**Product:** three-jaw pneumatic parallel gripper, self-centring

**Who needs it and why**
- Robot integrators and machine loaders who pick up small turned parts and rings.
- The jaws must move together, so that each part is centred as it is gripped.

**Performance**
- Payload 1 kg, held by friction.
- Grip force 65 N at each jaw when closing at 0.5 MPa, measured 30 mm out on the finger.
- Each jaw travels 4 mm.
- Driven both ways, to grip outside a part or inside a ring.
- Full stroke within 0.1 s.
- Filtered air, 0.2 to 0.6 MPa, from the customer's 5/2 valve.

**Size and mass**
- Within 80 mm diameter and 70 mm length, jaws open, without fingers and air fittings.
- Below 550 g.

**Must fit**
- Wrist plate: three M5 screws, equally spaced on a 44 mm circle; a 33 mm spigot, 3 mm long; a 4 mm dowel on the same circle, 40° clockwise from one screw as seen from the jaw side.
- Fingers: two M5 screws 12 mm apart, with a 4 mm key midway.
- Air: two M5 fittings with flat gaskets.
- Up to two magnetic switches, to report open and closed. They slide into slots 6 mm wide and 3.5 mm high, with a 4.6 mm mouth.

**Use**
- Indoors and dry, with dust and a few chips. No coolant.
- The customer's toolroom must be able to change seals and worn parts with hand tools.

**Business**
- 500 a year.
- A middle-priced product: cost matters, but not ahead of grip and wear.
- We are a general engineering firm with turning, milling, grinding, sheet cutting and assembly. Suppliers cover castings, extrusions, mouldings, forgings, gears, heat treatment and coatings.

**Design reasoning**

**What 65 N at the finger costs at the piston**

The payload checks the grip first. Three jaws at 65 N with a friction of 0.1 hold 19.5 N, about twice the weight of 1 kg. That covers lifting, not violent robot moves.

The finger force acts 30 mm above its seat, so it tips the jaw in its guide. With the seat 3 mm proud and the drive about 7 mm below the face, the lever is 40 mm. The guide gives about 21 mm of bearing length with the jaw closed. Each end of the jaw therefore presses with 40/21 = 1.9 times the finger force. At a friction of 0.115 the drive must supply 1 + 2 × 0.115 × 1.9 = 1.44 times what the finger delivers.

There is a second load case. If one finger meets something solid before the others, it takes the whole piston force, so I size the drive for that.

**Levers or a wedge**

One piston on the axis, driving three jaws, gives the centring. The link between them can be a wedge with three inclined hooks, or three elbow levers. A 30° wedge needs 6.9 mm of piston travel for 4 mm at the jaw. The length limit allows that, and the force is sufficient. It loses on making: three inclined T-slots must be ground to match hooks on the jaws, and the hub must be kept from turning. A lever is a flat piece with one bore and two round ends, and its tail can run in a plain turned groove. The piston may then stand at any angle. I choose levers.

The arms are 14.6 mm to the piston rod and 11.45 mm to the jaw, so 5.4 mm of piston travel gives 4.2 mm at the jaw, of which 0.2 mm is there for play. The lever swings 11° to each side. The force ratio is 1.28 at mid-stroke, 1.34 open and 1.22 closed. I must count on 1.22.

Now the bore. With a 10 mm rod, a 30 mm cylinder closes with 628 mm² × 0.5 MPa = 314 N. Allowing 30 N of seal drag, (314 − 30) / 3 × 1.22 = 115 N reaches each jaw, and 115 / 1.44 = 80 N passes the guide. Friction at pins and lever ends takes about a twelfth of that, which leaves some 73 N. A 25 mm bore closes with 206 N and ends near 46 N, so 30 mm it is.

**Sixty millimetres from finger seat to wrist**

The fulcrum pins lie 18.5 mm from the axis and 19 mm behind the face. The lever chamber ends at 24.5 mm, 0.3 mm beyond the furthest reach of the lever tails, and a 9 mm wall separates it from the cylinder. The piston takes 9.5 mm and its stroke 5.4 mm, so the rear plug starts at 48.4 mm. Plug, retaining ring and the land behind them bring the body to 57.3 mm. The jaws stand 3 mm proud.

A bolted end cap would compete with the wrist screws for the same band of metal. A plug held by a DIN 472 ring stays inside the bore, and if that bore is 33 mm its last 3.5 mm also takes the wrist plate's spigot. The wrist holes are turned 20° from the ports, which leaves about 3 mm of metal between the nearest holes.

**One body that is guide, cylinder and mount**

The body is aluminium 6061-T6. In steel the same shape would weigh about 900 g. At 500 a year, tooling for a casting or an extrusion saves little, since guides, bores and threads must be machined anyway. I turn it from bar, mill it and hard anodise it, so jaws and rod can run directly in it. The coating closes each bore and guide by 0.025 mm. The jaws keep 0.045 mm of play and the rod 0.035 mm.

The rod runs on two lands in the dividing wall, each 2.95 mm long, with its seal between them. If one lever takes the full 424 N of opening force at 0.6 MPa, it acts 4.15 mm off the axis. The lands, 5.45 mm apart at their centres, then carry about 320 N each, or 11 MPa. With the piston fully back it is 12 MPa, as the rod's lead-in takes 0.2 mm off the front land. The piston is 29.7 mm across, so that only its seal touches the bore when the rod tips.

**The moving parts**

The jaws are milled from 42CrMo4. Their feet are induction hardened and the guide faces ground. The levers are laser cut from the same steel, then machined, hardened and ground in the bore. The 424 N case bends them to about 140 MPa. They turn on bought 5 × 16 dowels, pressed 4.9 mm into the body on each side of a 6.2 mm pocket.

The rod is stainless 420, turned, induction hardened and ground. Its shoulder, its 5.4 mm neck and a hardened cap form the groove for the lever tails. The shoulder pushes the jaws open and the cap draws them closed. The groove has to come apart, because the neck must pass between the tails during assembly. An M3 screw at 1.8 N m holds the cap with about 3 kN.

The piston is turned aluminium, held to the rod by an M5 bolt over a sealing washer. It carries a split magnet ring for the switches. Their two slots lie side by side, since two switches in one slot could not stand 5.4 mm apart. A stainless cover closes the middle of the face.

O-rings, magnet, washer, screws, dowels and retaining ring are bought. There is no cable of our own.

Air enters through 2 mm passages. At a piston speed of 150 mm/s the larger side needs 707 × 150 = 106 cm³/s, or 34 m/s in the passage, which is modest.

**Getting a lever under its jaw**

The jaw slides in from outside, and the lever's head would block it. I therefore mill a well under each hub. The lever sinks 3.8 mm, the jaw passes over its head, and the lever rises into the slot under the jaw. A 4.75 mm slave pin holds it there until the dowel pushes that pin out. The dowel hole runs right through at 4.8 mm, so a punch can drive the dowel out again.

The rod seal goes in before the levers. With the three jaws in place, the piston and rod go in from the rear, the cap goes on from the front, and plug, ring and cover follow. For new seals the ring comes out with pliers and an M3 screw draws the plug. The cover and the cap must also come off before the piston can leave.

**Check against the brief**

- **Grip, 65 N:** to be tested. I estimate 73 N at the closed end, the worst place. With poor grease, at a friction of 0.16, it falls to about 64 N, a miss. Before release I must fix a grease and a regreasing interval that keep friction below 0.15, or enlarge the bore.
- **Payload, 1 kg:** follows from the grip at 0.5 MPa, with a factor of about two on static weight. To be tested.
- **Jaw travel, 4 mm:** met at nominal sizes only. The arms give 5.4 × 11.45 / 14.6 = 4.24 mm, and play at the lever's ends and pin takes up to 0.2 mm of it at each reversal, which leaves 4.0 mm. That takes at least 5.36 mm of stroke, so the tolerances on bore, plug and piston lengths must be worked out to keep it, or the piston shortened. A piston stroke of 5.1 mm would leave only 3.8 mm.
- **Drive both ways:** met. Opening is the stronger direction.
- **Stroke in 0.1 s:** 0.036 s at 150 mm/s, to be tested. The end stops have no cushions.
- **0.2 to 0.6 MPa:** at 0.2 MPa closing gives 126 N against 30 N of drag. To be tested. Each finger then gets 73 × 96 / 284 = 25 N, and three hold about 7.4 N, less than the weight of 1 kg. The manual gives the payload for each pressure, 1 kg at 0.5 MPa, and calls for a pressure switch on the customer's supply that bars the lift below it. Whether the buyer agrees to that limit has to be asked, so this stays open.
- **Size:** met, 70 mm diameter and 60.3 mm long.
- **Mass:** about 450 g by estimate, of which the body is some 315 g. Met by the gripper alone; 100 g are left for the check valve, to be confirmed on the scales.
- **Wrist plate, fingers, air fittings and switch slots:** met in size. Switching through the wall is to be tested.
- **Dust and chips:** to be tested. The jaws have no wipers, so chips can reach the guides. If they jam or score them, wipers must be added.
- **Service with hand tools:** met for the seals, though screws set in threadlocker make it slower. New jaws and levers also need the slave pin and a way to press in the dowels; to be tested. That pin, a push rod for the bench vice and a cradle that keeps the body from tipping in it come in the box with the gripper.
- **500 a year:** needs no moulds or dies, but the machine hours are still to be worked out.
- **Wear:** not shown. Rod and jaw guides need an endurance run.
- **Cost:** not costed.

Without air the grip is lost, and a falling load can hurt someone. A bought pilot-operated check valve for both ports therefore comes in the box with every gripper, to go into the two hoses close to the body. It has a vent for service, and the manual has this opened before the retaining ring comes out, since trapped air would throw the plug. How long the trapped air holds the part, as the seals leak, has to be tested, and so has the valve's release at 0.2 MPa.

Some weak spots are not settled. The rod guide is short; if it wears too fast, the wall must be thicker, and the length limit leaves 9.7 mm for that. The piston bolt clamps only 3.2 mm, so settling costs it preload; I expect about 2 kN to remain against a pull of 377 N, still to be tested. If it doesn't, the piston needs a thicker web there. Each lever end has 0.08 mm of play, so centring accuracy needs measuring; a poor result means grinding the ends to a closer fit.

The model below shows the gripper alone, without the check valve, service tools and manual that share its box.

design.py (build123d, millimetres) builds the pieces and their assembly, and ends with product, the parts list, where each made piece names the folder of its shop programs. Its other words: bodies: what moves as one, the first standing still; joins: how the copies of a body hold; joints: a tree, each at 0 in the pose drawn; flexible: thin and springy; stops: copies that meet at the end of a range; loops: pins that close a linkage; order: each copy with the way it comes from, and how far; show: about six seconds of the product at work; stands: false if it is held, hung or bolted down; mounted: what a wall, door or bench holds; along: threaded on before the wire is fixed; part_of: the larger machine; yearly: how many are made in a year; spec: the ratings, loads, sizes and flows of such a product; aside: pushed off its place meanwhile; drives: what moves each axis; tools: tool points with their payload.

FILE: design.py
"""Three-jaw pneumatic centring gripper, 30 mm bore: one piston works three elbow levers, and each lever slides one jaw."""

from math import asin, cos, degrees, pi, radians, sin, tan

from build123d import *


# The body's axis is its Z, the jaw face is z = 0, and depths count back from that face. Jaw 1 lies along its X.
JAWS = 3
JAW_ANGLES = [360 / JAWS * k for k in range(JAWS)]
FLANK_ANGLES = [a + 180 / JAWS for a in JAW_ANGLES]
STROKE, JAW_STROKE = 5.4, 4.235  # of the piston and of each jaw; play takes up to 0.2 of the jaw's
EDGE = 0.5  # outer chamfers and lead-ins
BREAK = 0.3  # small chamfers
COAT_UM = 25  # the body's hard anodising; half of it grows outward, so it closes each bore and guide by 0.025
PLAY, ROD_PLAY = 0.07, 0.06  # as machined; in the coated body the jaws have 0.045 and the rod 0.035
DRILL_POINT = 140

# ISO metric coarse threads
M3, M3_PITCH, M3_DRILL, M3_CLEAR = 3, 0.5, 2.5, 3.4
M5, M5_PITCH, M5_DRILL, M5_CLEAR = 5, 0.8, 4.2, 5.5
RUN_OUT = 3  # pitches of drilled hole under a blind thread
CHIP_ROOM = 1  # drilled hole under a reamed one
MOUTH = 0.2  # countersink of a thread, and the rim of the cover's recess

# Body, outside
HEAD_D, HEAD_DEPTH = 70, 14
COLLAR_D, COLLAR_DEPTH = 62, 28
BARREL_D, LENGTH = 60, 57.3
FLANK_R, FLANK_AT, SLOT_FLANK_AT = 70, 28, 27.5
FLANKS = {SLOT_FLANK_AT: FLANK_ANGLES[:1], FLANK_AT: FLANK_ANGLES[1:]}  # the flank with the switch slots is cut deeper

# Jaw guides
GUIDE_NECK, GUIDE_FOOT, GUIDE_LIP, GUIDE_DEPTH = 10, 16, 4, 9

# Switch slots
SLOT_ANGLE, SLOT_PITCH, SLOT_FLOOR = FLANK_ANGLES[0], 12, 21
SLOT_MOUTH, SLOT_WIDTH, SLOT_HEIGHT = 4.6, 6, 3.5

# Air ports for M5 x 0.8 fittings: the front one closes, the rear one opens
PORT_ANGLE, PORT_DEPTHS = JAW_ANGLES[1], (33.5, 47.5)
PORT_THREAD, PASSAGE_D, PASSAGE_END = 5, 2, 13
PORT_FACE_D, PORT_FACE_AT = 9, 29.6  # flat seat for the fitting's gasket

# Fulcrum pins, square across each jaw's plane
PIN_D, PIN_AT, PIN_DEPTH = 5, 18.5, 19
PIN_LENGTH = 16
PIN_M6, PIN_HOLE = PIN_D + 0.008, PIN_D - 0.01  # an ISO 8734 dowel at its mean size; reamed up to 0.008 over, the hole is 0.006 to 0.022 tight
PIN_DRILL = 4.8  # runs right through, for a slave pin at assembly and a punch at service
PIN_ENTRY = 5.1  # guides the pin square to its press fit

# Lever chamber
CHAMBER_D, CHAMBER_DEPTH = 19, 24.5
POCKET_WIDTH, POCKET_END = 6.2, 26.2
WELL_START, WELL_DEPTH, LEVER_SINK = 12, 27.5, 3.8  # a lever's hub sinks into this well while the jaw slides over its head

# Cylinder
BORE, BORE_FLOOR = 30, 33.5
RELIEF_D, RELIEF_DEPTH, RELIEF_LEAD = 31.4, 46, 2  # keeps the piston seal off the rear port's edge
PLUG_BORE = 33  # behind the ring it is the pilot, 33 H8, for a wrist plate's spigot up to 3.3 long
PLUG_LEAD, PLUG_FLARE = 1.1, 0.4  # 20 degree lead-ins for the plug's seal, at the mouth and again past the ring's groove
ROD_BORE = 10  # guides rod and piston through the whole dividing wall

# O-rings as bore and cord, with their grooves
PISTON_SEAL, PISTON_GROOVE_D = (26, 2), 26.6
ROD_SEAL, ROD_GROOVE_D = (10, 2), 13.3
PLUG_SEAL, PLUG_GROOVE_D = (30, 1.5), 30.6
SEAL_GROOVE, PLUG_GROOVE = 2.5, 2  # widths
ROD_SEAL_DEPTH = (CHAMBER_DEPTH + BORE_FLOOR) / 2

# Retaining ring DIN 472 33 x 1.2 and its groove
RING_GROOVE_D, RING_GROOVE, RING_DEPTH = 34.7, 1.3, 53.8  # the standard asks for a land of 2.6 behind it
RING_THICK, RING_BACK, RING_OFFSET, RING_LUG, RING_EYE, RING_GAP = 1.2, 3.3, 0.7, 5.4, 2.5, 44

# Rear face: three M5 threads and a hole for an ISO 2338 dowel
MOUNT_PCD, MOUNT_ANGLE, MOUNT_THREAD = 44, 100, 10  # clear of the ports and the switch slots
DOWEL_D, DOWEL_DRILL, DOWEL_DEPTH, DOWEL_ANGLE = 4, 3.8, 5, 180

# Cover and its ISO 7046 screws
RECESS_D, COVER_D = 32, 31.5
COVER_THICK = 1.9
NOTCH_AT = 8.2
NOTCH_WIDTH = 10.5  # laser-cut edges need this room beside the jaws
SCREW_PCD, SCREW_HEAD, SCREW_SINK, SCREW_CROSS, SCREW_WING = 24, 5.5, 5.7, 3.2, 0.7
SCREW_LENGTH, SCREW_THREAD, SCREW_RECESS = 8, 7.5, 1.8

# Jaw, from the axis, standing open
JAW_INNER, JAW_OUTER, PAD_HEIGHT = 13, 33.5, 3
KEY_AT, KEY_WIDTH, KEY_DEPTH, FINGER_PITCH = 23.5, 4, 2, 12  # for a 4 mm DIN 6885 key and two M5 finger screws
FINGER_THREAD = 6.5
NOSE_DEPTH = 2.1
NOSE_AT, NOSE_ANGLE = 7.7, 90 - 180 / JAWS  # closed, the jaws are 0.6 of travel short of meeting
JAW_NECK, JAW_FOOT = GUIDE_NECK - PLAY, 15.6
NOSE_CORNER = (JAW_FOOT - JAW_NECK) / 2 * tan(radians(NOSE_ANGLE))
SOLE, SHOULDER = PLAY / 2 - GUIDE_DEPTH, -PLAY / 2 - GUIDE_LIP  # z of the foot's two sliding faces
RAMP, RAMP_ANGLE = 0.6, 10  # at both ends of these faces, so that a tipped jaw rides on its grease
DRIVE_SLOT, DRIVE_SLOT_DEPTH, DRIVE_SLOT_ROOT = 5, 3.8, 0.8  # takes the lever's head
UNDERCUT, UNDERCUT_HEIGHT = 0.2, 1.1  # grease way, and run-out for the grinding wheel between neck and foot

# Elbow lever
ARM = 14.6  # from the pin to the middle of its tail
JAW_ARM = ARM * JAW_STROKE / STROKE
LEVER_THICK, HUB_D, ARM_ROOT, ARM_NECK, LEVER_FILLET = 6, 8.5, 7, 2.4, 1.8
LEVER_END = DRIVE_SLOT - 0.08  # milled, then hardened and not ground
TAIL_TIP, TAIL_CORNER = 0.9, 0.4  # the round tail is cut off so far past its middle, clear of the rod's neck
LEVER_BORE = PIN_D + 0.04  # runs on the bought pin
SWING = degrees(asin(STROKE / 2 / ARM))  # to each side of mid-stroke
HEAD_LEAN = (KEY_AT - JAW_STROKE / 2 - PIN_AT) / cos(radians(SWING))  # the head lies under the keyway, between the finger screws
OPEN_HEAD = Vector(HEAD_LEAN, JAW_ARM).rotate(Axis.Z, -SWING)

# Piston rod, standing forward: its shoulder, its neck and the cap make the spool that takes the levers' tails
ROD_D = ROD_BORE - ROD_PLAY
SPOOL_NECK, SPOOL_GROOVE, SPOOL_ROOT = 5.4, DRIVE_SLOT, 0.5
SPOOL_DEPTH = PIN_DEPTH - STROKE / 2
ROD_THREAD, NECK_THREAD, ROD_LEAD = 8.5, 6, 0.8
CAP_D, CAP_THICK, CAP_HOLE = 12, 3, 3.2
CAP_SCREW_LENGTH, CAP_SCREW_HEAD_D, CAP_SCREW_HEAD, CAP_SCREW_KEY = 8, 5.5, 3, 2.5  # ISO 4762 M3
CAP_DEPTH = SPOOL_DEPTH - SPOOL_GROOVE / 2

# Piston, from its front
PISTON_D, PISTON_LENGTH = BORE - 0.3, 9.5  # only its seal meets the bore, even with the rod tipped in its guide
STOP_D, FRONT_STOP, REAR_STOP = 16, 1, 0.5  # the stop bosses leave a ring of room for the air
ROD_SEAT_D, ROD_SEAT = ROD_D + 0.03, 1.5
BOLT_ROOM_D, BOLT_ROOM = 10.5, 5.8
PISTON_LAND = 1  # before, between and behind the two grooves
MAGNET_D, MAGNET_BORE, MAGNET_THICK, MAGNET_GROOVE, MAGNET_SPLIT = 29.5, 21, 2.4, 2.5, 0.5
PISTON_SEAL_AT = FRONT_STOP + PISTON_LAND + SEAL_GROOVE / 2
MAGNET_AT = PISTON_LENGTH - REAR_STOP - PISTON_LAND - MAGNET_GROOVE / 2
BOLT_LENGTH, BOLT_HEAD_D, BOLT_HEAD, BOLT_RIM, BOLT_CROWN_D, BOLT_DOME, BOLT_KEY = 10, 9.5, 2.75, 0.4, 3.8, 5.5, 3  # ISO 7380 M5
WASHER_D, WASHER_THICK = 9, 1
ROD_END = BORE_FLOOR + ROD_SEAT
WASHER_DEPTH = BORE_FLOOR + PISTON_LENGTH - BOLT_ROOM + WASHER_THICK

# Rear plug, as the air holds it against the ring. The piston stops on its flat, whichever way round it is fitted.
PLUG_DEPTH = BORE_FLOOR + PISTON_LENGTH + STROKE
PLUG_D, PLUG_THICK = PLUG_BORE - 0.1, RING_DEPTH - RING_THICK - PLUG_DEPTH
PLUG_SEAT = PLUG_DEPTH - 0.2  # pushed home on this shoulder, the plug leaves the ring's whole groove free
PLUG_NOSE_D, PLUG_NOSE = 8, 1.8  # backs the pulling thread, and dips clear into the piston
PULL_THREAD, PULL_DRILLED = 3.5, 4.5  # an M3 screw draws the plug out

AXIS_HEIGHT = ((HEAD_D / 2) ** 2 - FLANK_R**2 + (FLANK_AT + FLANK_R) ** 2) / (2 * (FLANK_AT + FLANK_R))
LYING = Plane(origin=(0, 0, AXIS_HEIGHT), x_dir=(0, 0, 1), z_dir=(0, -1, 0))


def point_length(d):
    """Length of a drill's cone."""
    return d / 2 / tan(radians(DRILL_POINT / 2))


def blind_hole(d, depth, drill, drill_depth, mouth=0.0):
    """A tapped or reamed hole from z = 0 downward, with the drilled hole under it and a chamfer at its mouth."""
    top = [(d / 2 + mouth, 0), (d / 2, -mouth)] if mouth else [(d / 2, 0)]
    with BuildPart(mode=Mode.PRIVATE) as hole:
        with BuildSketch(Plane.XZ):
            Polygon((0, 0), *top, (d / 2, -depth), (drill / 2, -depth), (drill / 2, -drill_depth), (0, -drill_depth - point_length(drill)), align=None)
        revolve(axis=Axis.Z)
    return hole.part


def m5_hole(depth):
    return blind_hole(M5, depth, M5_DRILL, depth + RUN_OUT * M5_PITCH, MOUTH)


def radial_plane(angle, out, depth):
    """Looks outward from the axis at this angle."""
    return Plane(Rot(Z=angle) * Plane(origin=(out, 0, -depth), x_dir=(0, 1, 0), z_dir=(1, 0, 0)).location)


# The holes for pins 1 and 2 are drilled from the switch slots, and graze the rib between them
PIN_SIDES = (1, -1, 1)


def pin_plane(jaw, out):
    """On a fulcrum pin's axis, so far from the jaw's middle, looking out of the pin's hole."""
    side = PIN_SIDES[jaw]
    return Plane(Rot(Z=JAW_ANGLES[jaw]) * Plane(origin=(PIN_AT, side * out, -PIN_DEPTH), x_dir=(1, 0, 0), z_dir=(0, side, 0)).location)


# Turned outlines as (radius, z)
BODY_OUTSIDE = [
    (HEAD_D / 2, 0), (HEAD_D / 2, EDGE - HEAD_DEPTH), (HEAD_D / 2 - EDGE, -HEAD_DEPTH),
    (COLLAR_D / 2, -HEAD_DEPTH), (COLLAR_D / 2, -COLLAR_DEPTH), (BARREL_D / 2, -COLLAR_DEPTH),
    (BARREL_D / 2, EDGE - LENGTH), (BARREL_D / 2 - EDGE, -LENGTH),
]
CYLINDER = [
    (PLUG_BORE / 2 + PLUG_FLARE, -LENGTH), (PLUG_BORE / 2, PLUG_LEAD - LENGTH), (PLUG_BORE / 2, -PLUG_SEAT),
    (RELIEF_D / 2, -PLUG_SEAT), (RELIEF_D / 2, -RELIEF_DEPTH),
    (BORE / 2, RELIEF_LEAD - RELIEF_DEPTH), (BORE / 2, -BORE_FLOOR),
]
ROD_GUIDE = [
    (ROD_BORE / 2 + BREAK, -BORE_FLOOR), (ROD_BORE / 2, BREAK - BORE_FLOOR),
    (ROD_BORE / 2, -CHAMBER_DEPTH - BREAK), (ROD_BORE / 2 + BREAK, -CHAMBER_DEPTH),
]
CHAMBER = [
    (CHAMBER_D / 2, -CHAMBER_DEPTH), (CHAMBER_D / 2, -COVER_THICK - BREAK), (CHAMBER_D / 2 + BREAK, -COVER_THICK),
    (RECESS_D / 2, -COVER_THICK), (RECESS_D / 2, -MOUTH), (RECESS_D / 2 + MOUTH, 0),
]


def make_body():
    with BuildPart() as body:
        # Head, collar and barrel
        with BuildSketch(Plane.XZ):
            Polygon((0, 0), *BODY_OUTSIDE, (0, -LENGTH), align=None)
        revolve(axis=Axis.Z)

        # Three hollow flanks leave three lobes
        with BuildSketch():
            with Locations(*[Rot(Z=a) * Pos(at + FLANK_R, 0) for at, angles in FLANKS.items() for a in angles]):
                Circle(FLANK_R)
        extrude(amount=-LENGTH, mode=Mode.SUBTRACT)
        chamfer(body.faces().sort_by(Axis.Z)[-1].edges(), EDGE)

        # Cylinder, rod guide, lever chamber and cover recess, with the grooves for rod seal and retaining ring
        with BuildSketch(Plane.XZ):
            Polygon((0, -LENGTH), *CYLINDER, *ROD_GUIDE, *CHAMBER, (0, 0), align=None)
            with Locations((0, -ROD_SEAL_DEPTH)):
                Rectangle(ROD_GROOVE_D / 2, SEAL_GROOVE, align=(Align.MIN, Align.CENTER))
            with Locations((0, -RING_DEPTH)):
                Rectangle(RING_GROOVE_D / 2, RING_GROOVE, align=(Align.MIN, Align.MIN))
            # The groove's unloaded flank leads the plug's seal back into its bore
            with Locations((0, RING_GROOVE - RING_DEPTH)):
                Polygon((0, 0), (PLUG_BORE / 2 + PLUG_FLARE, 0), (PLUG_BORE / 2, PLUG_LEAD), (0, PLUG_LEAD), align=None)
        revolve(axis=Axis.Z, mode=Mode.SUBTRACT)

        # T-shaped jaw guides, chamfered under their lips
        for angle in JAW_ANGLES:
            with BuildSketch(radial_plane(angle, 0, GUIDE_DEPTH)) as guide:
                Rectangle(GUIDE_NECK, GUIDE_DEPTH, align=(Align.CENTER, Align.MIN))
                Rectangle(GUIDE_FOOT, GUIDE_DEPTH - GUIDE_LIP, align=(Align.CENTER, Align.MIN))
                chamfer(guide.vertices().group_by(Axis.Y)[1].sort_by(Axis.X)[1:3], BREAK)
            extrude(amount=HEAD_D, mode=Mode.SUBTRACT)

        # Lever pockets in the guides' floors, each with a well and a lead-in
        with BuildSketch():
            with PolarLocations(POCKET_END / 2, JAWS):
                SlotCenterToCenter(POCKET_END, POCKET_WIDTH)
        extrude(amount=-CHAMBER_DEPTH, mode=Mode.SUBTRACT)
        with BuildSketch(Plane.XY.offset(-CHAMBER_DEPTH)):
            with PolarLocations((WELL_START + POCKET_END) / 2, JAWS):
                SlotCenterToCenter(POCKET_END - WELL_START, POCKET_WIDTH)
        extrude(amount=CHAMBER_DEPTH - WELL_DEPTH, mode=Mode.SUBTRACT)
        for angle in JAW_ANGLES:
            with BuildSketch(Plane.XY.offset(-GUIDE_DEPTH)):
                with PolarLocations(POCKET_END / 2, 1, angle):
                    SlotCenterToCenter(POCKET_END, POCKET_WIDTH + 2 * BREAK)
            extrude(amount=-BREAK, taper=45, mode=Mode.SUBTRACT)

        # Two undercut switch slots
        with BuildSketch(Plane.XY.rotated((0, 0, SLOT_ANGLE))):
            with Locations((SLOT_FLOOR, SLOT_PITCH / 2), (SLOT_FLOOR, -SLOT_PITCH / 2)):
                Rectangle(SLOT_HEIGHT, SLOT_WIDTH, align=(Align.MIN, Align.CENTER))
                Rectangle(HEAD_D / 2 - SLOT_FLOOR, SLOT_MOUTH, align=(Align.MIN, Align.CENTER))
        extrude(amount=-LENGTH, mode=Mode.SUBTRACT)

        # Holes for the fulcrum pins: drilled through, and reamed as far as the pins go
        reamed = (HEAD_D + PIN_LENGTH) / 2
        with Locations(*[pin_plane(jaw, HEAD_D / 2) for jaw in range(JAWS)]):
            Hole(PIN_DRILL / 2, HEAD_D)
            Hole(PIN_HOLE / 2, reamed)
            Hole(PIN_ENTRY / 2, reamed - PIN_LENGTH)

        # Spot-faced air ports and their passages
        with Locations(*[radial_plane(PORT_ANGLE, PORT_FACE_AT, depth) for depth in PORT_DEPTHS]):
            Cylinder(PORT_FACE_D / 2, EDGE, align=(Align.CENTER, Align.CENTER, Align.MIN), mode=Mode.SUBTRACT)
            add(m5_hole(PORT_THREAD), mode=Mode.SUBTRACT)
            Hole(PASSAGE_D / 2, PORT_FACE_AT - PASSAGE_END)
            with Locations((0, 0, PASSAGE_END - PORT_FACE_AT)):
                Cone(0, PASSAGE_D / 2, point_length(PASSAGE_D), align=(Align.CENTER, Align.CENTER, Align.MAX), mode=Mode.SUBTRACT)

        # Threads for the cover screws
        with Locations((0, 0, -COVER_THICK)):
            with PolarLocations(SCREW_PCD / 2, JAWS, FLANK_ANGLES[0]):
                add(blind_hole(M3, SCREW_THREAD, M3_DRILL, SCREW_THREAD + RUN_OUT * M3_PITCH), mode=Mode.SUBTRACT)

        # Mounting threads and dowel hole
        with Locations((0, 0, -LENGTH)):
            with PolarLocations(MOUNT_PCD / 2, JAWS, MOUNT_ANGLE):
                add(m5_hole(MOUNT_THREAD), rotation=(180, 0, 0), mode=Mode.SUBTRACT)
            with PolarLocations(MOUNT_PCD / 2, 1, DOWEL_ANGLE):
                add(blind_hole(DOWEL_D, DOWEL_DEPTH, DOWEL_DRILL, DOWEL_DEPTH + CHIP_ROOM, BREAK), rotation=(180, 0, 0), mode=Mode.SUBTRACT)
    return body.part


def make_jaw():
    """X runs outward from the keyway's middle, and z = 0 is the body's face."""
    with BuildPart() as jaw:
        # T-section with chamfered pads
        with BuildSketch(Plane.YZ.offset(NOSE_AT - KEY_AT)) as section:
            with Locations((0, SOLE)):
                Rectangle(JAW_NECK, PAD_HEIGHT - SOLE, align=(Align.CENTER, Align.MIN))
                Rectangle(JAW_FOOT, SHOULDER - SOLE, align=(Align.CENTER, Align.MIN))
            with Locations((-JAW_NECK / 2, SHOULDER), (JAW_NECK / 2, SHOULDER)):
                Rectangle(2 * UNDERCUT, UNDERCUT_HEIGHT, align=(Align.CENTER, Align.MIN), mode=Mode.SUBTRACT)
            chamfer(section.vertices().group_by(Axis.Y)[-1], EDGE)
            chamfer(section.vertices().group_by(Axis.Y)[0], BREAK)
        extrude(amount=JAW_OUTER - NOSE_AT)

        # The foot's inner corners clear the next jaws, and lead it into its guide
        with BuildSketch():
            with Locations((NOSE_AT - KEY_AT, JAW_FOOT / 2)):
                Polygon((0, 0), (0, (JAW_NECK - JAW_FOOT) / 2), (NOSE_CORNER, 0), align=None)
            mirror(about=Plane.XZ)
        extrude(amount=-GUIDE_DEPTH, mode=Mode.SUBTRACT)

        # Ramps at both ends of the sole and of each shoulder
        for y, z in ((0, SOLE), (JAW_FOOT / 2, SHOULDER), (-JAW_FOOT / 2, SHOULDER)):
            slide = jaw.faces().filter_by(Plane.XY).sort_by_distance((0, y, z))[0]
            chamfer(slide.edges().filter_by(Axis.X, reverse=True), RAMP, angle=RAMP_ANGLE, reference=slide)
        chamfer(jaw.faces().sort_by(Axis.Z)[-1].edges().sort_by(Axis.X)[-1], BREAK)

        # Step under the cover, keyway, and drive slot with its lead-in
        with BuildSketch(Plane.XZ):
            with Locations((JAW_INNER - KEY_AT, -NOSE_DEPTH)):
                Rectangle(JAW_INNER - NOSE_AT, NOSE_DEPTH + PAD_HEIGHT, align=(Align.MAX, Align.MIN))
            with Locations((0, PAD_HEIGHT)):
                Rectangle(KEY_WIDTH, KEY_DEPTH, align=(Align.CENTER, Align.MAX))
            with Locations((0, -DRIVE_SLOT_DEPTH)):
                RectangleRounded(DRIVE_SLOT, GUIDE_DEPTH, DRIVE_SLOT_ROOT, align=(Align.CENTER, Align.MAX))
            with Locations((0, SOLE)):
                Trapezoid(DRIVE_SLOT + 2 * BREAK, BREAK, 45, align=(Align.CENTER, Align.MIN))
        extrude(amount=JAW_FOOT, both=True, mode=Mode.SUBTRACT)

        # Threads for the finger
        with Locations((-FINGER_PITCH / 2, 0, PAD_HEIGHT), (FINGER_PITCH / 2, 0, PAD_HEIGHT)):
            add(m5_hole(FINGER_THREAD), mode=Mode.SUBTRACT)
    return jaw.part


def make_lever(end_stock=0.0):
    """Lies flat about its bore. At mid-stroke X points outward and Y toward the jaw"""
    with BuildPart() as lever:
        with BuildSketch() as outline:
            Circle(HUB_D / 2)
            for end in (Vector(-ARM, 0), Vector(HEAD_LEAN, JAW_ARM)):
                across = end.normalized().rotate(Axis.Z, 90) / 2
                Polygon(-across * ARM_ROOT, end - across * ARM_NECK, end + across * ARM_NECK, across * ARM_ROOT, align=None)
                with Locations(end):
                    Circle(LEVER_END / 2 + end_stock)
            fillet(outline.edges().filter_by(GeomType.LINE).vertices(), LEVER_FILLET)
            with Locations((-ARM - TAIL_TIP - end_stock, 0)):
                Rectangle(ARM, ARM, align=(Align.MAX, Align.CENTER), mode=Mode.SUBTRACT)
            fillet(outline.vertices().group_by(Axis.X)[0], TAIL_CORNER + end_stock)
        extrude(amount=LEVER_THICK / 2, both=True)
        Hole(LEVER_BORE / 2)
        chamfer([face.inner_wires()[0].edge() for face in lever.faces().filter_by(Plane.XY)], BREAK)
    return lever.part


def make_piston_rod():
    """z = 0 is the middle of its neck"""
    wall, end = SPOOL_GROOVE / 2, SPOOL_DEPTH - ROD_END
    with BuildPart() as rod:
        with BuildSketch(Plane.XZ) as profile:
            Polygon(
                (0, end), (ROD_D / 2 - BREAK, end), (ROD_D / 2, end + BREAK), (ROD_D / 2, -wall - ROD_LEAD),
                (ROD_D / 2 - BREAK, -wall), (SPOOL_NECK / 2, -wall), (SPOOL_NECK / 2, wall), (0, wall), align=None,
            )
            fillet(profile.vertices().sort_by_distance((SPOOL_NECK / 2, -wall, 0))[0], SPOOL_ROOT)
            chamfer(profile.vertices().sort_by_distance((SPOOL_NECK / 2, wall, 0))[0], MOUTH)
        revolve(axis=Axis.Z)

        # Blind threads for the cap's screw and the piston bolt; the wall between them keeps the air in
        with Locations((0, 0, wall)):
            add(blind_hole(M3, NECK_THREAD, M3_DRILL, NECK_THREAD + RUN_OUT * M3_PITCH), mode=Mode.SUBTRACT)
        with Locations((0, 0, end)):
            add(m5_hole(ROD_THREAD), rotation=(180, 0, 0), mode=Mode.SUBTRACT)
    return rod.part


def make_rod_cap():
    """Hardened disc that draws the levers' tails back; it fits either way up"""
    with BuildPart() as cap:
        Cylinder(CAP_D / 2, CAP_THICK, align=(Align.CENTER, Align.CENTER, Align.MIN))
        chamfer(cap.edges().filter_by(GeomType.CIRCLE), BREAK)
        Hole(CAP_HOLE / 2)
    return cap.part


def make_piston():
    """z = 0 is its front stop face"""
    with BuildPart() as piston:
        with BuildSketch(Plane.XZ) as profile:
            Rectangle(STOP_D / 2, PISTON_LENGTH, align=(Align.MIN, Align.MAX))
            with Locations((0, -FRONT_STOP)):
                Rectangle(PISTON_D / 2, PISTON_LENGTH - FRONT_STOP - REAR_STOP, align=(Align.MIN, Align.MAX))
            chamfer(profile.vertices().group_by(Axis.X)[-1], BREAK)
            # Grooves for seal and magnet
            with Locations((PISTON_GROOVE_D / 2, -PISTON_SEAL_AT)):
                Rectangle(BORE, SEAL_GROOVE, align=(Align.MIN, Align.CENTER), mode=Mode.SUBTRACT)
            with Locations((MAGNET_BORE / 2, -MAGNET_AT)):
                Rectangle(BORE, MAGNET_GROOVE, align=(Align.MIN, Align.CENTER), mode=Mode.SUBTRACT)
        revolve(axis=Axis.Z)

        # Seat for the rod in front, room for the bolt's head behind
        CounterBoreHole(M5_CLEAR / 2, ROD_SEAT_D / 2, ROD_SEAT)
        with Locations((0, 0, -PISTON_LENGTH)):
            Cylinder(BOLT_ROOM_D / 2, BOLT_ROOM, align=(Align.CENTER, Align.CENTER, Align.MIN), mode=Mode.SUBTRACT)
        ends = piston.faces().sort_by(Axis.Z)
        chamfer([face.inner_wires()[0].edge() for face in (ends[0], ends[-1])], BREAK)
    return piston.part


def make_rear_plug():
    """z = 0 is the face that stops the piston"""
    with BuildPart() as plug:
        with BuildSketch(Plane.XZ) as profile:
            Polygon((0, -PLUG_THICK), (PLUG_D / 2, -PLUG_THICK), (PLUG_D / 2, 0), (PLUG_NOSE_D / 2, 0), (PLUG_NOSE_D / 2, PLUG_NOSE), (0, PLUG_NOSE), align=None)
            chamfer(profile.vertices().group_by(Axis.X)[-1], BREAK)
            with Locations((PLUG_GROOVE_D / 2, -PLUG_THICK / 2)):
                Rectangle(PLUG_BORE, PLUG_GROOVE, align=(Align.MIN, Align.CENTER), mode=Mode.SUBTRACT)
        revolve(axis=Axis.Z)
        with Locations((0, 0, -PLUG_THICK)):
            add(blind_hole(M3, PULL_THREAD, M3_DRILL, PULL_DRILLED, MOUTH), rotation=(180, 0, 0), mode=Mode.SUBTRACT)
    return plug.part


def make_cover():
    with BuildPart() as cover:
        with BuildSketch():
            Circle(COVER_D / 2)
            with PolarLocations(NOTCH_AT, JAWS):
                Rectangle(COVER_D / 2, NOTCH_WIDTH, align=(Align.MIN, Align.CENTER), mode=Mode.SUBTRACT)
        extrude(amount=COVER_THICK)
        with Locations((0, 0, COVER_THICK)):
            with PolarLocations(SCREW_PCD / 2, JAWS, FLANK_ANGLES[0]):
                CounterSinkHole(M3_CLEAR / 2, SCREW_SINK / 2, counter_sink_angle=90)
    return cover.part


def make_cover_screw():
    """ISO 7046 countersunk screw with a cross recess; z = 0 is the top of its head."""
    with BuildPart() as screw:
        with BuildSketch(Plane.XZ):
            Polygon((0, -SCREW_LENGTH), (M3 / 2 - BREAK, -SCREW_LENGTH), (M3 / 2, BREAK - SCREW_LENGTH), (M3 / 2, (M3 - SCREW_HEAD) / 2), (SCREW_HEAD / 2, 0), (0, 0), align=None)
        revolve(axis=Axis.Z)
        for plane in (Plane.XZ, Plane.YZ):
            with BuildSketch(plane):
                Polygon((-SCREW_CROSS / 2, 0), (-SCREW_WING, -SCREW_RECESS), (SCREW_WING, -SCREW_RECESS), (SCREW_CROSS / 2, 0), align=None)
            extrude(amount=SCREW_WING / 2, both=True, mode=Mode.SUBTRACT)
        Cone(SCREW_WING / 2, SCREW_CROSS / 4, SCREW_RECESS - BREAK, align=(Align.CENTER, Align.CENTER, Align.MAX), mode=Mode.SUBTRACT)
    return screw.part


def make_fulcrum_pin():
    """ISO 8734 dowel"""
    with BuildPart() as pin:
        Cylinder(PIN_M6 / 2, PIN_LENGTH)
        chamfer(pin.edges().filter_by(GeomType.CIRCLE), EDGE)
    return pin.part


def make_cap_screw():
    with BuildPart() as screw:
        Cylinder(CAP_SCREW_HEAD_D / 2, CAP_SCREW_HEAD, align=(Align.CENTER, Align.CENTER, Align.MIN))
        Cylinder(M3 / 2, CAP_SCREW_LENGTH, align=(Align.CENTER, Align.CENTER, Align.MAX))
        rims = screw.edges().filter_by(GeomType.CIRCLE).sort_by(Axis.Z)
        chamfer([rims[0], rims[-1]], BREAK)
        with BuildSketch(Plane.XY.offset(CAP_SCREW_HEAD)):
            RegularPolygon(CAP_SCREW_KEY / 2, 6, major_radius=False)
        extrude(amount=-CAP_SCREW_HEAD / 2, mode=Mode.SUBTRACT)
    return screw.part


def make_piston_bolt():
    with BuildPart() as bolt:
        with BuildSketch(Plane.XZ):
            with BuildLine():
                side = Polyline(
                    (BOLT_CROWN_D / 2, BOLT_HEAD), (0, BOLT_HEAD), (0, -BOLT_LENGTH), (M5 / 2 - EDGE, -BOLT_LENGTH),
                    (M5 / 2, EDGE - BOLT_LENGTH), (M5 / 2, 0), (BOLT_HEAD_D / 2, 0), (BOLT_HEAD_D / 2, BOLT_RIM),
                )
                RadiusArc(side @ 0, side @ 1, BOLT_DOME)
            make_face()
        revolve(axis=Axis.Z)
        with BuildSketch(Plane.XY.offset(BOLT_HEAD)):
            RegularPolygon(BOLT_KEY / 2, 6, major_radius=False)
        extrude(amount=-0.6 * BOLT_HEAD, mode=Mode.SUBTRACT)
    return bolt.part


def make_sealing_washer():
    """Its rubber lip holds it on the bolt"""
    with BuildPart() as washer:
        Cylinder(WASHER_D / 2, WASHER_THICK, align=(Align.CENTER, Align.CENTER, Align.MIN))
        Hole(M5 / 2)
    return washer.part


def make_magnet_ring():
    with BuildPart() as ring:
        Cylinder(MAGNET_D / 2, MAGNET_THICK)
        Hole(MAGNET_BORE / 2)
        Box(MAGNET_D, MAGNET_SPLIT, MAGNET_THICK, align=(Align.MAX, Align.CENTER, Align.CENTER), mode=Mode.SUBTRACT)
    return ring.part


def o_ring(bore, cord):
    with BuildPart() as ring:
        Torus((bore + cord) / 2, cord / 2)
    return ring.part


def make_piston_seal():
    return o_ring(*PISTON_SEAL)


def make_rod_seal():
    return o_ring(*ROD_SEAL)


def make_plug_seal():
    return o_ring(*PLUG_SEAL)


def make_retaining_ring():
    """As it sits in its groove"""
    lugs = PolarLocations((RING_GROOVE_D - RING_LUG - BREAK) / 2, 2, -RING_GAP / 2, RING_GAP, endpoint=True).locations
    gap = RING_GROOVE_D * tan(radians(RING_GAP / 2))
    with BuildPart() as ring:
        with BuildSketch():
            Circle(RING_GROOVE_D / 2)
            with Locations((RING_OFFSET, 0)):
                Circle(RING_GROOVE_D / 2 - RING_BACK + RING_OFFSET, mode=Mode.SUBTRACT)
            Polygon((0, 0), (RING_GROOVE_D, -gap), (RING_GROOVE_D, gap), align=None, mode=Mode.SUBTRACT)
            with Locations(*lugs):
                Circle(RING_LUG / 2)
                Circle(RING_EYE / 2, mode=Mode.SUBTRACT)
        extrude(amount=RING_THICK)
    return ring.part


def place(depth=0.0, out=0.0, angle=0.0):
    """So far behind the jaw face and so far out from the axis, at this angle from jaw 1."""
    return LYING.location * Rot(Z=angle) * Pos(out, 0, -depth)


def spot(depth=0.0, out=0.0, angle=0.0):
    return list(place(depth, out, angle).position)


def outward(angle):
    return [-sin(radians(angle)), 0, cos(radians(angle))]


if __name__ == "__main__":
    jaw, lever, pin, screw = make_jaw(), make_lever(), make_fulcrum_pin(), make_cover_screw()
    assembly = Compound(children=[
        place() * make_body(),  # Body-1
        *[place(0, KEY_AT, a) * jaw for a in JAW_ANGLES],  # Jaw
        *[place(PIN_DEPTH, PIN_AT, a) * Rot(X=90) * Rot(Z=-SWING) * lever for a in JAW_ANGLES],  # Lever
        *[place() * pin_plane(k, 0).location * pin for k in range(JAWS)],  # Fulcrum pin
        place(SPOOL_DEPTH) * make_piston_rod(),  # Piston rod-1
        place(CAP_DEPTH) * make_rod_cap(),  # Rod cap-1
        place(CAP_DEPTH - CAP_THICK) * make_cap_screw(),  # Cap screw-1
        place(ROD_SEAL_DEPTH) * make_rod_seal(),  # Rod seal-1
        place(BORE_FLOOR) * make_piston(),  # Piston-1
        place(BORE_FLOOR + PISTON_SEAL_AT) * make_piston_seal(),  # Piston seal-1
        place(BORE_FLOOR + MAGNET_AT) * make_magnet_ring(),  # Magnet ring-1
        place(WASHER_DEPTH) * make_sealing_washer(),  # Sealing washer-1
        place(WASHER_DEPTH) * Rot(X=180) * make_piston_bolt(),  # Piston bolt-1
        place(PLUG_DEPTH) * make_rear_plug(),  # Rear plug-1
        place(PLUG_DEPTH + PLUG_THICK / 2) * make_plug_seal(),  # Plug seal-1
        place(RING_DEPTH) * make_retaining_ring(),  # Retaining ring-1
        place(COVER_THICK) * make_cover(),  # Cover-1
        *[place((SCREW_SINK - SCREW_HEAD) / 2, SCREW_PCD / 2, a) * Rot(Z=-a) * screw for a in FLANK_ANGLES],  # Cover screw
    ])

FRONT, REAR = [0, -1, 0], [0, 1, 0]
NUMBERED = list(enumerate(JAW_ANGLES, 1))

# Supply: air alone, 0.2 to 0.6 MPa from the robot's 5/2 valve. There is no electric rail; the user's switches read the magnet ring.
RATED_MPA, MOST_MPA = 0.5, 0.6
CLOSING_AREA = pi / 4 * (BORE**2 - ROD_BORE**2)
OPENING_AREA = pi / 4 * BORE**2
GRIP_NEWTONS, FINGER_REACH = 65, 30  # each jaw, closing, after friction, so far out on the user's finger
PAYLOAD_KG = 1  # of all three jaws together

product = {
    "name": "Three-jaw pneumatic gripper",
    "yearly": 500,
    "pieces": {
        "Body": {"folder": "body", "material": "aluminium 6061-T6", "finish": "#a4aaa2 anodised"},
        "Jaw": {"folder": "jaw", "material": "alloy steel 42CrMo4", "finish": "steel"},
        "Lever": {"folder": "lever", "material": "alloy steel 42CrMo4", "finish": "steel"},
        "Piston rod": {"folder": "piston_rod", "material": "stainless steel 420", "finish": "stainless steel"},
        "Rod cap": {"folder": "rod_cap", "material": "alloy steel 42CrMo4", "finish": "steel"},
        "Piston": {"folder": "piston", "material": "aluminium 6061-T6", "finish": "aluminium"},
        "Rear plug": {"folder": "rear_plug", "material": "aluminium 6061-T6", "finish": "aluminium"},
        "Cover": {"folder": "cover", "material": "stainless steel 304", "finish": "stainless steel"},
        "Cover screw": {"bought": "countersunk cross-recess screw ISO 7046 M3 x 8", "material": "steel", "finish": "blackened steel", "grams": 0.5,
                        "threads": [{"male": True, "d": M3, "pitch": M3_PITCH, "from": [0, 0, (M3 - SCREW_HEAD) / 2], "to": [0, 0, -SCREW_LENGTH]}]},
        "Fulcrum pin": {"bought": "hardened and ground dowel pin ISO 8734 5 m6 x 16", "material": "hardened steel", "finish": "steel", "grams": 2.4},
        "Cap screw": {"bought": "ISO4762 M3x8"},  # class 12.9
        "Piston bolt": {"bought": "ISO7380 M5x10"},
        "Sealing washer": {"bought": "self-centring bonded sealing washer M5, 5.7 x 9 x 1", "material": "steel", "finish": "zinc steel", "grams": 0.3},
        "Magnet ring": {"bought": "split flexible magnet ring 29.5 x 21 x 2.4, NdFeB in NBR, axially magnetised", "material": "rubber NBR", "finish": "black rubber", "grams": 4},
        "Piston seal": {"bought": "ORING 26x2", "material": "rubber NBR"},
        "Rod seal": {"bought": "ORING 10x2", "material": "rubber NBR"},
        "Plug seal": {"bought": "ORING 30x1.5", "material": "rubber NBR"},
        "Retaining ring": {"bought": "internal circlip DIN 472 33 x 1.2", "material": "spring steel", "finish": "blackened steel", "grams": 2.3, "flexible": True},
    },
    "bodies": {
        "body": ["Body-1"],
        "piston": ["Piston-1", "Piston rod-1", "Rod cap-1", "Cap screw-1", "Piston seal-1", "Magnet ring-1", "Sealing washer-1", "Piston bolt-1"],
        **{f"lever {n}": [f"Lever-{n}"] for n, a in NUMBERED},
        **{f"jaw {n}": [f"Jaw-{n}"] for n, a in NUMBERED},
    },
    "joins": [*[[f"Fulcrum pin-{n}", "Body-1", "press"] for n, a in NUMBERED], ["Retaining ring-1", "Body-1", "snap"]],
    "joints": [
        # Piston and rod are also free to turn, which moves nothing
        {"name": "piston", "type": "slide", "on": "body", "moves": "piston", "at": spot(BORE_FLOOR), "axis": FRONT, "range": [-STROKE, 0]},
        *[{"name": f"lever {n}", "type": "hinge", "on": "body", "moves": f"lever {n}", "at": spot(PIN_DEPTH, PIN_AT, a), "axis": outward(a + 90), "range": [-2 * SWING, 0]} for n, a in NUMBERED],
        *[{"name": f"jaw {n}", "type": "slide", "on": "body", "moves": f"jaw {n}", "at": spot(GUIDE_LIP, KEY_AT, a), "axis": outward(a), "range": [-JAW_STROKE, 0]} for n, a in NUMBERED],
    ],
    # Each lever's tail runs in the spool's groove, and its head in the jaw's drive slot
    "loops": [
        *[{"type": "slot", "between": ["piston", f"lever {n}"], "at": spot(SPOOL_DEPTH, PIN_AT - ARM * cos(radians(SWING)), a), "axis": outward(a + 90), "along": outward(a)} for n, a in NUMBERED],
        *[{"type": "slot", "between": [f"jaw {n}", f"lever {n}"], "at": spot(PIN_DEPTH - OPEN_HEAD.Y, PIN_AT + OPEN_HEAD.X, a), "axis": outward(a + 90), "along": FRONT} for n, a in NUMBERED],
    ],
    "stops": [
        {"joint": "piston", "at": 0, "between": ["Piston-1", "Body-1"]},
        {"joint": "piston", "at": -STROKE, "between": ["Piston-1", "Rear plug-1"]},
    ],
    # Rated for closing, the weaker way. Without air the grip is lost.
    "drives": [{"joint": "piston", "by": ["Body-1", "Piston-1"], "rated": round(RATED_MPA * CLOSING_AREA), "peak": round(MOST_MPA * CLOSING_AREA), "speed": 150, "brake": False}],
    "tools": [{"on": f"Jaw-{n}", "at": spot(-PAD_HEIGHT, KEY_AT, a), "payload_kg": PAYLOAD_KG / JAWS} for n, a in NUMBERED],
    "order": [
        {"put": ["Body-1"]},
        {"put": ["Rod seal-1"], "from": REAR, "travel": 35},
        # One jaw at a time, while the chamber is empty. One gripper keeps hold of the lever's tail: it sinks the lever while the jaw
        # slides in, then lifts the head into the drive slot. The other puts a pointed 4.75 slave pin through the lever from the far
        # side, and presses in the fulcrum pin, which pushes the slave pin out ahead of it.
        *[step for n, a in NUMBERED for step in (
            {"put": [f"Lever-{n}"], "from": FRONT, "travel": 30},
            {"put": [f"Jaw-{n}"], "from": outward(a), "travel": 35, "aside": {f"Lever-{n}": [0, LEVER_SINK, 0]}},
            {"put": [f"Fulcrum pin-{n}"], "from": outward(a + 90 * PIN_SIDES[n - 1]), "travel": 50},
        )],
        {"group": "bolt", "steps": [{"put": ["Piston bolt-1"]}, {"put": ["Sealing washer-1"], "from": FRONT, "travel": 15}]},
        {"group": "piston", "steps": [
            {"put": ["Piston-1"]},
            {"put": ["Piston seal-1"], "from": FRONT, "travel": 10},
            {"put": ["Magnet ring-1"], "from": REAR, "travel": 10},
            {"put": ["Piston rod-1"], "from": FRONT, "travel": 10},
            {"put": ["@bolt"], "from": REAR, "travel": 20},  # with threadlocker, to 4.5 N m, while a collet holds the rod
        ]},
        {"put": ["@piston"], "from": REAR, "travel": 50},  # the neck passes between the tails, and the shoulder pushes the jaws open
        {"group": "cap", "steps": [{"put": ["Cap screw-1"]}, {"put": ["Rod cap-1"], "from": REAR, "travel": 15}]},
        {"put": ["@cap"], "from": FRONT, "travel": 25},  # with threadlocker, to 1.8 N m, while a key holds the piston bolt
        {"group": "plug", "steps": [{"put": ["Rear plug-1"]}, {"put": ["Plug seal-1"], "from": FRONT, "travel": 10}]},
        {"put": ["@plug"], "from": REAR, "travel": 15},
        {"put": ["Retaining ring-1"], "from": REAR, "travel": 10},
        {"put": ["Cover-1"], "from": FRONT, "travel": 10},
        {"put": [f"Cover screw-{n}" for n, a in NUMBERED], "from": FRONT, "travel": 15},  # with threadlocker, to 0.6 N m
    ],
    "show": [
        {"move": {"piston": -STROKE}, "seconds": 1.5},
        {"move": {"piston": -STROKE}, "seconds": 0.5},
        {"move": {"piston": 0}, "seconds": 1.5},
        *[{"move": {"piston": end}, "seconds": 0.5} for end in (-STROKE, 0, -STROKE, 0)],
    ],
    "stands": False,
    "mounted": ["Body-1"],
    "part_of": "robot arm",
    "spec": {
        "grams": 450,
        "size": [HEAD_D, LENGTH + PAD_HEIGHT, None],
        "mates": [["Body-1", "M5"], ["Body-1", f"PCD {MOUNT_PCD}"], *[[f"Jaw-{n}", "M5"] for n, a in NUMBERED]],
        # Each jaw has a third of the piston's force
        "work": [{"drive": "piston", "by": "fluid", "out": f"jaw {n}", "travel": JAW_STROKE, "newtons": GRIP_NEWTONS, "rated": round(RATED_MPA * CLOSING_AREA / JAWS)} for n, a in NUMBERED],
        # Each port feeds its own side of the piston
        "flows": [{"of": "air", "bar": 10 * MOST_MPA, "in": spot(depth, BARREL_D / 2 - PORT_THREAD, PORT_ANGLE), "out": spot(depth, BORE / 2 - 1, PORT_ANGLE), "open": {"piston": end}, "bore": PASSAGE_D}
                  for depth, end in zip(PORT_DEPTHS, (-STROKE, 0))],
        "loads": [{"in": "Body-1", "bar": 10 * MOST_MPA},
                  *[{"on": f"Jaw-{n}", "newtons": round(MOST_MPA * OPENING_AREA / JAWS * STROKE / JAW_STROKE), "way": outward(a + 180), "at": spot(-PAD_HEIGHT - FINGER_REACH, KEY_AT, a)} for n, a in NUMBERED]],
    },
}
